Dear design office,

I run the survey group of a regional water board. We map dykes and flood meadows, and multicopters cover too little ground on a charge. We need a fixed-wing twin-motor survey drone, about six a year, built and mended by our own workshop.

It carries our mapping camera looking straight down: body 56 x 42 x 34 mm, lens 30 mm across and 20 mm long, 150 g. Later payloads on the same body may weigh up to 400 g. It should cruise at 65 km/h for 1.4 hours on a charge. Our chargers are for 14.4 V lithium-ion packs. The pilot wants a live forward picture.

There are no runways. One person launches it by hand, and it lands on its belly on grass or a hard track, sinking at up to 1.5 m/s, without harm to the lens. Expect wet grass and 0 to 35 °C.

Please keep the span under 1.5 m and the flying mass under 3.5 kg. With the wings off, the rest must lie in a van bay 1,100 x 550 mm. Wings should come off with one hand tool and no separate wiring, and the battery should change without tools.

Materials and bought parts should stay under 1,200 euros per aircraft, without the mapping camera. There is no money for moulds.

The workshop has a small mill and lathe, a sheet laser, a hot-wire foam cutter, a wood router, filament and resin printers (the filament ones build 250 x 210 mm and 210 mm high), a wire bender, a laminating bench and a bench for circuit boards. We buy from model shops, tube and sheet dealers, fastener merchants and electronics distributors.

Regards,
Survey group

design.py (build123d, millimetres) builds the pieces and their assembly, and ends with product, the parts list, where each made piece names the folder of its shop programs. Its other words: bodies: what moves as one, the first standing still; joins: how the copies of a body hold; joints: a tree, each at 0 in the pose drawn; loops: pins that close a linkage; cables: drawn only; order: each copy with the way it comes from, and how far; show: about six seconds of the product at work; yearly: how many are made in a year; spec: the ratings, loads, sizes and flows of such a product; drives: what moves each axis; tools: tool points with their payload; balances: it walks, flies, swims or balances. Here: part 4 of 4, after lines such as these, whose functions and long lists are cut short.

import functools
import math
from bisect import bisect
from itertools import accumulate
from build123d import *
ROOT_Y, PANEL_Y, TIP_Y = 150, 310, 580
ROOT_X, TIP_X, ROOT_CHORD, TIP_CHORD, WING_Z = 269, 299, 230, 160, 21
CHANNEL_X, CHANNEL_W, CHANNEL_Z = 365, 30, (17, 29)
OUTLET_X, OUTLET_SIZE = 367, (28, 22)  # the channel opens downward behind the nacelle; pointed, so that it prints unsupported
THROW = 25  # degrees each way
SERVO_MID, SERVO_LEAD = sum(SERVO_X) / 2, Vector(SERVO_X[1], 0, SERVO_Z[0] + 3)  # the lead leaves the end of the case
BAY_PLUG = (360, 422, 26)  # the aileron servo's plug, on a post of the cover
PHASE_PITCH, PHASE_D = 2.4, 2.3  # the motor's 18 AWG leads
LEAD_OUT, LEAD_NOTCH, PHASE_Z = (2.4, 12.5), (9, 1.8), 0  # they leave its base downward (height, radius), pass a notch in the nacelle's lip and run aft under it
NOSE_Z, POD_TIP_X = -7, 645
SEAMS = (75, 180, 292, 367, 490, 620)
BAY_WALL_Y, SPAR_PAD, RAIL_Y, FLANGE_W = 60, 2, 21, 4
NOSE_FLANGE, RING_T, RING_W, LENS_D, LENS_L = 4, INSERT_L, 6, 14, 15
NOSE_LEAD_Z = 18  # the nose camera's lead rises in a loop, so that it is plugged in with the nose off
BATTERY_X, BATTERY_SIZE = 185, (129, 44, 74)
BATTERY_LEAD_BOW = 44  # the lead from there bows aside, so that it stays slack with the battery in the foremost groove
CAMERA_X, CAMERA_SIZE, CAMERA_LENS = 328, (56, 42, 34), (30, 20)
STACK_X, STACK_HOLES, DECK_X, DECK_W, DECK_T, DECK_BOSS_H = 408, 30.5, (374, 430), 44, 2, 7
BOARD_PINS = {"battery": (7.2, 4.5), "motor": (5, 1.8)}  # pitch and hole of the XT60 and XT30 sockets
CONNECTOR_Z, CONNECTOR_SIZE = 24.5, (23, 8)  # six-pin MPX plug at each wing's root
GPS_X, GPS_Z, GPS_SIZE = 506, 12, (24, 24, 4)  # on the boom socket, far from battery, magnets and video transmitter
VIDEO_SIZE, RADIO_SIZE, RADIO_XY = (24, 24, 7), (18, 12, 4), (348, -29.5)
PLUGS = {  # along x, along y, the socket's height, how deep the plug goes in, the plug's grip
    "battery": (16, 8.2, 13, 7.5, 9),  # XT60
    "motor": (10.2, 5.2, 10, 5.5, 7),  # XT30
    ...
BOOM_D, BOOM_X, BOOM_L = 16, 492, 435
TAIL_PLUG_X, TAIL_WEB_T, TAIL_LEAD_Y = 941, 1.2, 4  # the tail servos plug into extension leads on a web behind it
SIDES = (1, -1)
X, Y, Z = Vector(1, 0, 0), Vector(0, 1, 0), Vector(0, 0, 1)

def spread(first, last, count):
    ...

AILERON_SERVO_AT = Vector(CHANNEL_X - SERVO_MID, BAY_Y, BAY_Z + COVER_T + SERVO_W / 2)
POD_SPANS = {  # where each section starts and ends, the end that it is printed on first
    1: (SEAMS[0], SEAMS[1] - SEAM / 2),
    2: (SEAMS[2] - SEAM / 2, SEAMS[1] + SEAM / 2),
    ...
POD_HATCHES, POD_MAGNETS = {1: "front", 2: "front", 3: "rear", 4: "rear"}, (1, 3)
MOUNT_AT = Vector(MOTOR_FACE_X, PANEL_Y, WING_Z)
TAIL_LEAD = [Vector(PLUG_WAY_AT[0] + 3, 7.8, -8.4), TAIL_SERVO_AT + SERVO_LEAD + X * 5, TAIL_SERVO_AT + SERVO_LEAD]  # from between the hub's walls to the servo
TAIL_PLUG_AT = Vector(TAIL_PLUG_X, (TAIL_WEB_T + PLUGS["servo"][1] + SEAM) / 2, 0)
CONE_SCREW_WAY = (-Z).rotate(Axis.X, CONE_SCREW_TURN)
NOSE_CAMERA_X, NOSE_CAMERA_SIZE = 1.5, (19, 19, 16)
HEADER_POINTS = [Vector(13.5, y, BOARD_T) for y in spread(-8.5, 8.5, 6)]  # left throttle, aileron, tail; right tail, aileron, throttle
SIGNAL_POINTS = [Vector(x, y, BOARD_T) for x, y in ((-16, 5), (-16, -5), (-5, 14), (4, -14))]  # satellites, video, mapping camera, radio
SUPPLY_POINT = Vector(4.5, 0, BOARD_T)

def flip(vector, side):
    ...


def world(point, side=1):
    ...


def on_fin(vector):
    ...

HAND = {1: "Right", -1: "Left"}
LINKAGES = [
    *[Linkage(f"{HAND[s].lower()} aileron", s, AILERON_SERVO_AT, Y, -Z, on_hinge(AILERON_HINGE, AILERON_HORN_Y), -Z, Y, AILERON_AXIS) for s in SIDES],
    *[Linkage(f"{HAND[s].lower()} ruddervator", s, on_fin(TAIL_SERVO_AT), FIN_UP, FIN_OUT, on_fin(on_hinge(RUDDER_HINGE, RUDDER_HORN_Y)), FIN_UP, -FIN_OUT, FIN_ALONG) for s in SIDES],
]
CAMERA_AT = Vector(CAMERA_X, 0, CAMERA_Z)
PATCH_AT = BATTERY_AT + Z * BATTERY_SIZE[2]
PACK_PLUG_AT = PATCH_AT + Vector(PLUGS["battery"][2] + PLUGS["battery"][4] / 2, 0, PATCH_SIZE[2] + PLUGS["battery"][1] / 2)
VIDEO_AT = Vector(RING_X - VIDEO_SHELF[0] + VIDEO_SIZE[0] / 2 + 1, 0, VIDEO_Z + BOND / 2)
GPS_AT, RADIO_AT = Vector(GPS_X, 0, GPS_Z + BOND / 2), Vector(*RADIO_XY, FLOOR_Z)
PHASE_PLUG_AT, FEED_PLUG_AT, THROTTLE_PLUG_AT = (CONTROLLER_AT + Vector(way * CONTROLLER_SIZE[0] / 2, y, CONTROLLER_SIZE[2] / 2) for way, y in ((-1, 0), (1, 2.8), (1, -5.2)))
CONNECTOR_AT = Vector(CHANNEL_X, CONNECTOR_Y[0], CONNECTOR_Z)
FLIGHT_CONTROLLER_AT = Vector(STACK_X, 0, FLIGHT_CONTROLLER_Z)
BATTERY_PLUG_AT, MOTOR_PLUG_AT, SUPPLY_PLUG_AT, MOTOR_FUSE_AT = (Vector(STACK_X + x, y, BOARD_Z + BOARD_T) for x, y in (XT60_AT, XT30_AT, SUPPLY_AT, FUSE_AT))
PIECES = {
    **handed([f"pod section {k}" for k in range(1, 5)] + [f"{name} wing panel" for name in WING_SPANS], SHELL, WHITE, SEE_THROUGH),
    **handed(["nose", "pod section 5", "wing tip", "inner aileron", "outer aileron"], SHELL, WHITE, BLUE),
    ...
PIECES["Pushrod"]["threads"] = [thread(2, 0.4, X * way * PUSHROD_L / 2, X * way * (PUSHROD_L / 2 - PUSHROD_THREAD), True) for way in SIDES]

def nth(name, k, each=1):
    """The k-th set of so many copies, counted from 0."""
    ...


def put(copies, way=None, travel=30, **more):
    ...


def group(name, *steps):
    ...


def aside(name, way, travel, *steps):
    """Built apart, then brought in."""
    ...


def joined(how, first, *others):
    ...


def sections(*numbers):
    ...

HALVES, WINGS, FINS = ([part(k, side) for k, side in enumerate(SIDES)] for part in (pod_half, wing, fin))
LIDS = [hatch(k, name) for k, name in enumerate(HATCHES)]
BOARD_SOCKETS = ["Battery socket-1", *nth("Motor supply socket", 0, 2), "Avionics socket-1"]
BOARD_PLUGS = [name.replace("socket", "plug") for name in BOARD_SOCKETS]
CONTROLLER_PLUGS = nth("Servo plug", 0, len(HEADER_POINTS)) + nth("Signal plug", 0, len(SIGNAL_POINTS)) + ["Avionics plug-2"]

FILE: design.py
# Receivers, video transmitter, foam pads and the battery's shoe are held by double-sided tape, the battery's plug by its patch, and peel off: "glue"
# Inserts are melted in, and plugs are held by their sprung contacts: "press"
# The battery's straps close by hook and loop: "tie"
JOINS = [
    *[join for _, joins in HALVES + WINGS + FINS + LIDS for join in joins],
    *[[*sections(n), "glue"] for n in POD_SPANS],
    *[join for k, n in enumerate(POD_MAGNETS) for join in joined("glue", f"Pod magnet-{k + 1}", *sections(n))],
    *joined("glue", "Nose ring-1", *sections(1), "Video transmitter-1"),
    *joined("glue", "Battery tray-1", *sections(1, 2)),
    ["Battery shoe-1", "Battery-1", "glue"],
    *joined("glue", "Controller plate-1", *sections(4)),
    ["Radio receiver-1", "Left pod section 3-1", "glue"],
    *joined("glue", "Boom socket-1", *sections(5), "Boom washer-1", "Satellite receiver-1"),
    ["Boom socket-1", "Boom-1", "clamp"],
    *joined("glue", "Belly skid-1", *sections(2, 3, 4), "Camera window-1", "Landing sole-1"),
    *joined("glue", "Plug patch-1", "Battery-1", "Pack plug-1"),
    ["Pack socket-1", "Pack plug-1", "press"],
    *joined("glue", "Camera cradle-1", *sections(3), "Camera pad-1"),
    *joined("press", "Camera cradle-1", *nth("Cradle insert", 0, 2)),
    *joined("glue", "Right nose-1", "Left nose-1", "Nose camera-1"),
    *joined("glue", "Front tail hub-1", "Boom-1", "Rear tail hub-1", "Hub pin-1"),
    *joined("glue", "Boom-1", "Rear tail hub-1", "Hub pin-1", "Boom sleeve-1"),
    *joined("press", "Nose ring-1", *nth("Nose insert", 0, 4)),
    *joined("press", "Controller plate-1", *nth("Plate insert", 0, 4)),
    *joined("press", "Boom socket-1", "Boom insert-1"),
    *joined("solder", "Power board-1", *BOARD_SOCKETS, *nth("Motor fuse", 0, 2)),
    *[[socket, plug, "press"] for socket, plug in zip(BOARD_SOCKETS, BOARD_PLUGS)],
    *joined("press", "Flight controller-1", *CONTROLLER_PLUGS),
    *[join for strap in nth("Battery strap", 0, 2) for join in joined("tie", strap, "Battery-1", "Battery tray-1")],
]

ORDER = [
    HALVES[0][0],
    put("@right pod half"),
    *aside("nose ring", -Y, 110, put("Nose ring-1"), put(nth("Nose insert", 0, 4), -X, 8)),
    *aside("boom socket", -Y, 30, put("Boom socket-1"), put("Boom insert-1", -Z, 8), put(["Boom washer-1", "Satellite receiver-1"], Z, 10)),
    put("Battery tray-1", -Y, 60),
    *aside("camera cradle", -Y, 60, put("Camera cradle-1"), put(nth("Cradle insert", 0, 2), Z, 8), put("Camera pad-1", Z, 40)),
    *aside(
        "avionics", -Y, 60,
        put("Controller plate-1"),
        put(nth("Plate insert", 0, 4), Z, 8),
        aside("power board", Z, 20, put("Power board-1"), put(nth("Motor fuse", 0, 2), Z, 10), put(BOARD_SOCKETS, Z, 10)),
        put(nth("Spacer", 0, 4), Z, 20),
        put("Flight controller-1", Z, 20),
        put(nth("Stack screw", 0, 4), Z, 25),
    ),
    HALVES[1][0],
    put("@left pod half", -Y, 70),
    put(nth("Pod magnet", 0, 2), Z, 15),
    put("Belly skid-1", -Z, 15),
    put("Camera window-1", -Z, 12),
    put("Landing sole-1", -Z, 10),
    put("Radio receiver-1", Z, 110),
    put("Mapping camera-1", path=[[0, 0, 23], [-108, 0, 0], [0, 0, 120]]),
    put("Camera clamp-1", path=[[0, 0, 5], [16, 0, 0], [0, 0, 70]]),
    put(nth("Camera screw", 0, 2), Z, 70),
    *aside(
        "tail", X, 140,
        put("Front tail hub-1"),
        put(nth("Hub dowel", 0, 2), X, 10),
        put("Rear tail hub-1", X, 10),
        aside("boom", -X, 175, put("Boom-1"), put("Boom sleeve-1", Z, 20)),
        put("Hub pin-1", -Z, 30),
        FINS[0][0],
        FINS[1][0],
    ),
    put("Tail cone-1", X, 20),
    put("Cone screw-1", CONE_SCREW_WAY, 10),
    put("Boom screw-1", Z, 45),
    put("Video transmitter-1", -X, 30),
    *aside("nose", -X, 45, put("Right nose-1"), put("Left nose-1", -Y, 10), put("Nose camera-1", X, 80)),
    put(nth("Nose screw", 0, 4), -X, 45),
    put(BOARD_PLUGS + CONTROLLER_PLUGS, Z, 10),
    put(["Main spar-1", "Rear spar-1"], Y, 560),
    WINGS[0][0],
    put("@right wing", Y, 260),
    WINGS[1][0],
    put("@left wing", -Y, 260),
    put(nth("Lock screw", 0, 4), -Z, 12),
    group("battery", put("Battery-1"), put("Battery shoe-1", -Z, 10), put("Plug patch-1", Z, 5), put("Pack plug-1", Z, 10)),
    put("@battery", path=[[0, 0, 3], [4, 0, 0], [0, 0, 120]]),
    put(nth("Battery strap", 0, 2), in_place="tied"),
    put("Pack socket-1", X, 10),
    *LIDS[0][0],
    *LIDS[1][0],
    put(["Right propeller-1", "Left propeller-1"], -X, 20),
    put(nth("Propeller nut", 0, 2), -X, 12),
]

BODIES, JOINTS, LOOPS, DRIVES = {"airframe": []}, [], [], []
for k, side in enumerate(SIDES):
    name = f"{HAND[side].lower()} propeller"
    BODIES[name] = [f"Motor bell-{k + 1}", f"{HAND[side]} propeller-1", f"Propeller nut-{k + 1}"]
    JOINTS.append({"name": name, "type": "hinge", "on": "airframe", "moves": name, "at": world(MOUNT_AT, side), "axis": X * -side})
    DRIVES.append({"joint": name, "by": [f"Motor stator-{k + 1}", f"Motor bell-{k + 1}"], "rated": 0.12, "peak": 0.18, "speed": 90000})
for k, link in enumerate(LINKAGES):
    name, side = link.name, link.side
    balls, screws, nuts = (nth(f"Link {part}", k, 2) for part in ("ball", "screw", "nut"))
    segments = [f"{HAND[side]} {part} aileron-1" if "aileron" in name else f"{part.title()} ruddervator-{k - 1}" for part in ("inner", "outer")]
    BODIES[f"{name} servo arm"] = [*nth("Servo output", k), *nth("Servo arm", k), *nth("Arm screw", k), balls[0], screws[0], nuts[0]]
    BODIES[f"{name} pushrod"] = nth("Pushrod", k) + nth("Jam nut", k, 2) + nth("Link socket", k, 2)
    bushes = nth("Aileron bush", k, 2) if "aileron" in name else nth("Ruddervator bush", k - 2, 2)
    BODIES[name] = [*segments, *bushes, *nth("Horn", k), balls[1], screws[1], nuts[1]]
    JOINTS += [
        {"name": f"{name} servo", "type": "hinge", "on": "airframe", "moves": f"{name} servo arm", "at": world(link.servo, side), "axis": flip(link.shaft, side) * side, "range": [-THROW, THROW]},
        {"name": f"{name} pushrod", "type": "ball", "on": f"{name} servo arm", "moves": f"{name} pushrod", "at": world(link.balls[0], side), "axis": flip(link.shaft, side)},
        {"name": name, "type": "hinge", "on": "airframe", "moves": name, "at": world(link.horn, side), "axis": flip(link.hinge, side) * side},
    ]
    LOOPS.append({"between": [f"{name} pushrod", name], "type": "ball", "at": world(link.balls[1], side), "axis": flip(link.studs[1], side)})
    DRIVES.append({"joint": f"{name} servo", "by": nth("Servo case", k) + nth("Servo output", k), "rated": 0.08, "peak": 0.2, "speed": 500})


def lead(d, colour, *corners, side=1):
    """A cable along straight runs, with bends of four diameters' radius where there is room."""
    points = [world(p, side) for p in corners]
    ways = [(b - a).normalized() for a, b in zip(points, points[1:])]
    cuts = [0, *[4 * d * math.tan(math.radians(a.get_angle(b)) / 2) + 0.5 for a, b in zip(ways, ways[1:])], 0]
    through = []
    for a, b, way, first, last in zip(points, points[1:], ways, cuts, cuts[1:]):
        free = (b - a).length - first - last
        spots = spread(first, first + free, 2 + int(free / 60)) if free > 1 else [(b - a).length * first / (first + last)]
        through += [["airframe", [round(v, 2) for v in a + way * s], [round(v, 3) for v in way]] for s in spots]
    return {"d": d, "finish": f"{colour} rubber", "through": through}


def ribbon(*corners, side, upright=False):
    """A servo's three cores, one above the other; from an upright plug they rise one behind the other."""
    cores = []
    for k, colour in enumerate(("brown", "red", "orange"), -1):
        shifts = ([X, X - Z] if upright else []) + [-Z] * len(corners)
        cores.append(lead(1.2, colour, *(Vector(corner) + shift * 1.3 * k for corner, shift in zip(corners, shifts)), side=side))
    return cores


def plug_top(kind, at, way=Z):
    return at + way * (PLUGS[kind][2] + PLUGS[kind][4])


def level(point, z):
    return Vector(point.X, point.Y, z)


def wing_leads(side):
    """From the power board and the flight controller to the root's socket, and from the wing's plug on."""
    socket, plug = CONNECTOR_AT, CONNECTOR_AT + Y * (PLUGS["wing"][2] + PLUGS["wing"][4])
    feed, signal, phase = plug_top("motor", FEED_PLUG_AT, X), plug_top("servo", THROTTLE_PLUG_AT, X), plug_top("phase", PHASE_PLUG_AT, -X)

    def to_outlet(pin, x, z, end):
        return plug + X * pin, plug + Vector(pin, 20, 0), (x, plug.Y + 70, z), (x, end.Y, z), (x, end.Y, end.Z), end

    leads = []
    for colour, pin, way in (("red", -8, -1), ("black", -4, 1)):
        top = plug_top("motor", MOTOR_PLUG_AT) + X * 2.5 * way
        leads.append(lead(2.6, colour, top, level(top, CONNECTOR_Z - 2), (CHANNEL_X + pin + 2, BAY_WALL_Y, CONNECTOR_Z), socket + Vector(pin, -20, 0), socket + X * pin, side=side))
        leads.append(lead(2.6, colour, *to_outlet(pin, OUTLET_X + 4.5 + 1.5 * way, WING_Z + 1, feed + Y * 2.5 * way), side=side))
    to_socket = lambda top, pin: (top, level(top, 1.5 * pin), (CHANNEL_X + pin + 8, BAY_WALL_Y - 14, pin + 14), (CHANNEL_X + pin, BAY_WALL_Y + 14, CONNECTOR_Z), socket + X * pin)
    tail, aileron, throttle = (plug_top("servo", FLIGHT_CONTROLLER_AT + point) for point in HEADER_POINTS[3:])
    leads.append(lead(1.2, "white", *to_socket(throttle, 4), side=side))
    leads += ribbon(*to_socket(aileron, 8), side=side, upright=True)
    leads.append(lead(1.2, "white", *to_outlet(4, OUTLET_X, CONNECTOR_Z, signal), side=side))
    (x, y, z), servo = BAY_PLUG, AILERON_SERVO_AT + Vector(SERVO_LEAD.X, SERVO_LEAD.Z, 0)
    leads += ribbon(plug + X * 8, plug + Vector(8, 20, 0), (CHANNEL_X + 8, plug.Y + 50, z), (CHANNEL_X + 8, PANEL_Y + 20, z), (x - 6, y - 25, z), (x - 6, y, z), BAY_PLUG, side=side)
    leads += ribbon((x + PLUGS["servo"][2] + PLUGS["servo"][4], y, z), (servo.X + 5.5, y, z), (servo.X + 5.5, servo.Y, z), level(servo, z), side=side)
    rim = MOUNT_AT - Vector(LEAD_OUT[0], 0, LEAD_OUT[1])
    to_phase = (rim, level(rim, PHASE_Z), level(phase - X * 22, PHASE_Z), phase - X * 8, phase)
    for k in (-1, 0, 1):
        leads.append(lead(PHASE_D, "black", *(point + Y * k * PHASE_PITCH for point in to_phase), side=side))
    (jacket, *to_servo), tail_plug = map(on_fin, TAIL_LEAD), plug_top("servo", TAIL_PLUG_AT, X)
    in_boom = [(x, TAIL_LEAD_Y, 0) for x in (BOOM_X - 14, BOOM_X + BOOM_L)]
    leads += ribbon(tail, level(tail, 8), *in_boom, TAIL_PLUG_AT - X * 5, TAIL_PLUG_AT, side=side, upright=True)
    return leads + ribbon(tail_plug, tail_plug + X * 5, (tail_plug.X + 5, jacket.Y, jacket.Z), jacket, *to_servo, side=side)


def battery_leads(colour, way):
    """From the battery's top to its plug, and from the socket there down to the power board."""
    pin = BOARD_PINS["battery"][0] / 2 * way
    plug, socket, board = plug_top("battery", PACK_PLUG_AT, -X) + Y * pin, PACK_PLUG_AT + Y * pin, plug_top("battery", BATTERY_PLUG_AT) + X * pin
    z, behind = 12 + pin, BATTERY_X + BATTERY_SIZE[0] / 2 + 24
    return [
        lead(4, colour, level(plug - X * 20, PATCH_AT.Z), plug - X * 11, plug),
        lead(4, colour, socket, (behind, pin, socket.Z), (SEAMS[2] + 4, pin + BATTERY_LEAD_BOW, z), (board.X - 30, 0, z), level(board, z), board),
    ]


def to_controller(d, socket, height, *corners):
    top = plug_top("signal", FLIGHT_CONTROLLER_AT + SIGNAL_POINTS[socket])
    return lead(d, "grey", *corners, level(top, height), top)


SUPPLY_ENDS = [plug_top("supply", at) for at in (SUPPLY_PLUG_AT, FLIGHT_CONTROLLER_AT + SUPPLY_POINT)]

# Supply and signals:
# 14.4 V, 70 A: battery - XT60 on its top, under the front hatch (the hard disconnect) - 12 AWG pair, which stays plugged in - power board, whose shunts measure the current.
#   To each wing, 4 A in cruise and 21 A at take-off: 30 A fuse - XT30 - 16 AWG pair - MPX plug - XT30 - 35 A speed controller - MR30 plug - the motor's three 18 AWG leads.
#   Each MPX half comes soldered to its leads and their plugs, which pass its sleeve, the wing's channel and the outlet.
# 5 V, 3 A, for the servos alone: 3 A fuse - the power board's step-down converter - six-way lead - flight controller's servo rail.
#   Four servos, 0.7 A each stalled: three-wire leads from the controller's header, through the MPX plugs or through the boom.
#   Each servo's own 150 mm lead plugs into an extension: in its bay, or behind the tail cone. The tail's two are 600 mm long, 22 AWG, and their plugs pass beside the boom's sleeve and pin.
# 14.4 V, 0.7 A: the same fuse and lead, which also carries both current signals - the flight controller's own regulators.
#   5 V, 1.1 A of 2 A: flight controller, satellite receiver with compass, radio receiver, mapping camera (supply and trigger).
#   9 V, 0.3 A: video transmitter, which feeds the nose camera.
# Throttles: header - MPX plug - servo plug - speed controller, which stops its motor when the signal ends or the transmitter disarms.
# The grey leads and the six-way lead are bundles of cores drawn as one, and the wings' leads have 60 mm of slack for service
CABLES = [
    *battery_leads("red", -1),
    *battery_leads("black", 1),
    *wing_leads(1),
    *wing_leads(-1),
    to_controller(2, 0, 30, GPS_AT + Vector(-GPS_SIZE[0] / 2, 0, 2), GPS_AT + Vector(-30, 0, 2), (STACK_X + 30, 5, 30)),
    to_controller(2, 1, 2, VIDEO_AT + Vector(0, -VIDEO_SIZE[1] / 2, 3), VIDEO_AT + Vector(0, -28, 3), (SEAMS[2], -42, 0), (STACK_X - 16, -34, 2)),
    to_controller(1.2, 2, -2, CAMERA_AT + Vector(18, CAMERA_SIZE[1] / 2, 26), CAMERA_AT + Vector(18, 30, 26), (STACK_X - 5, 30, -2)),
    lead(3, "red", SUPPLY_ENDS[0], *(level(end, 15) for end in SUPPLY_ENDS), SUPPLY_ENDS[1]),
    to_controller(1.2, 3, -2, RADIO_AT + Vector(-4, -3, RADIO_SIZE[2]), RADIO_AT + Vector(-4, -3, 24), (STACK_X - 6, -30, -2)),
    lead(1.2, "grey", (NOSE_CAMERA_X + LENS_L + NOSE_CAMERA_SIZE[2], 0, NOSE_Z), *[level(VIDEO_AT + Vector(-5, y, 0), z) for y, z in ((0, NOSE_Z), (0, NOSE_LEAD_Z), (22, NOSE_LEAD_Z))], *[VIDEO_AT + Vector(-5, y, 3) for y in (22, VIDEO_SIZE[1] / 2)]),
]


def flight(turns, roll=0, pitch=0, yaw=0):
    servos = {"right aileron": roll, "left aileron": -roll, "right ruddervator": pitch + yaw, "left ruddervator": pitch - yaw}
    return {"move": {**{f"{name} servo": angle for name, angle in servos.items()}, "right propeller": 360 * turns, "left propeller": 360 * turns}, "seconds": 0.9, "steady": True}


product = {
    "name": "Fixed-wing twin-motor survey drone",
    "yearly": 6,
    "pieces": PIECES,
    "bodies": BODIES,
    "joins": JOINS,
    "joints": JOINTS,
    "loops": LOOPS,
    "drives": DRIVES,
    "tools": [{"on": "Mapping camera-1", "at": world(CAMERA_AT), "payload_kg": 0.4}],  # in place of the 150 g camera: 2.9 kg in all
    "balances": True,  # it flies; on the ground it lies on its landing sole
    "cables": CABLES,
    "order": ORDER,
    "show": [flight(2, pitch=THROW), flight(5, roll=THROW), flight(8, roll=-THROW), flight(11, pitch=-THROW), flight(14, yaw=THROW), flight(17, yaw=-THROW), flight(20)],
    "spec": {
        "grams": 2300,
        "size": [993, 1340, None],
        "volts": 14.4,
        "watts": 110,  # at 65 km/h
        "run_hours": 1.4,
        "use": "outdoor",
    },
}
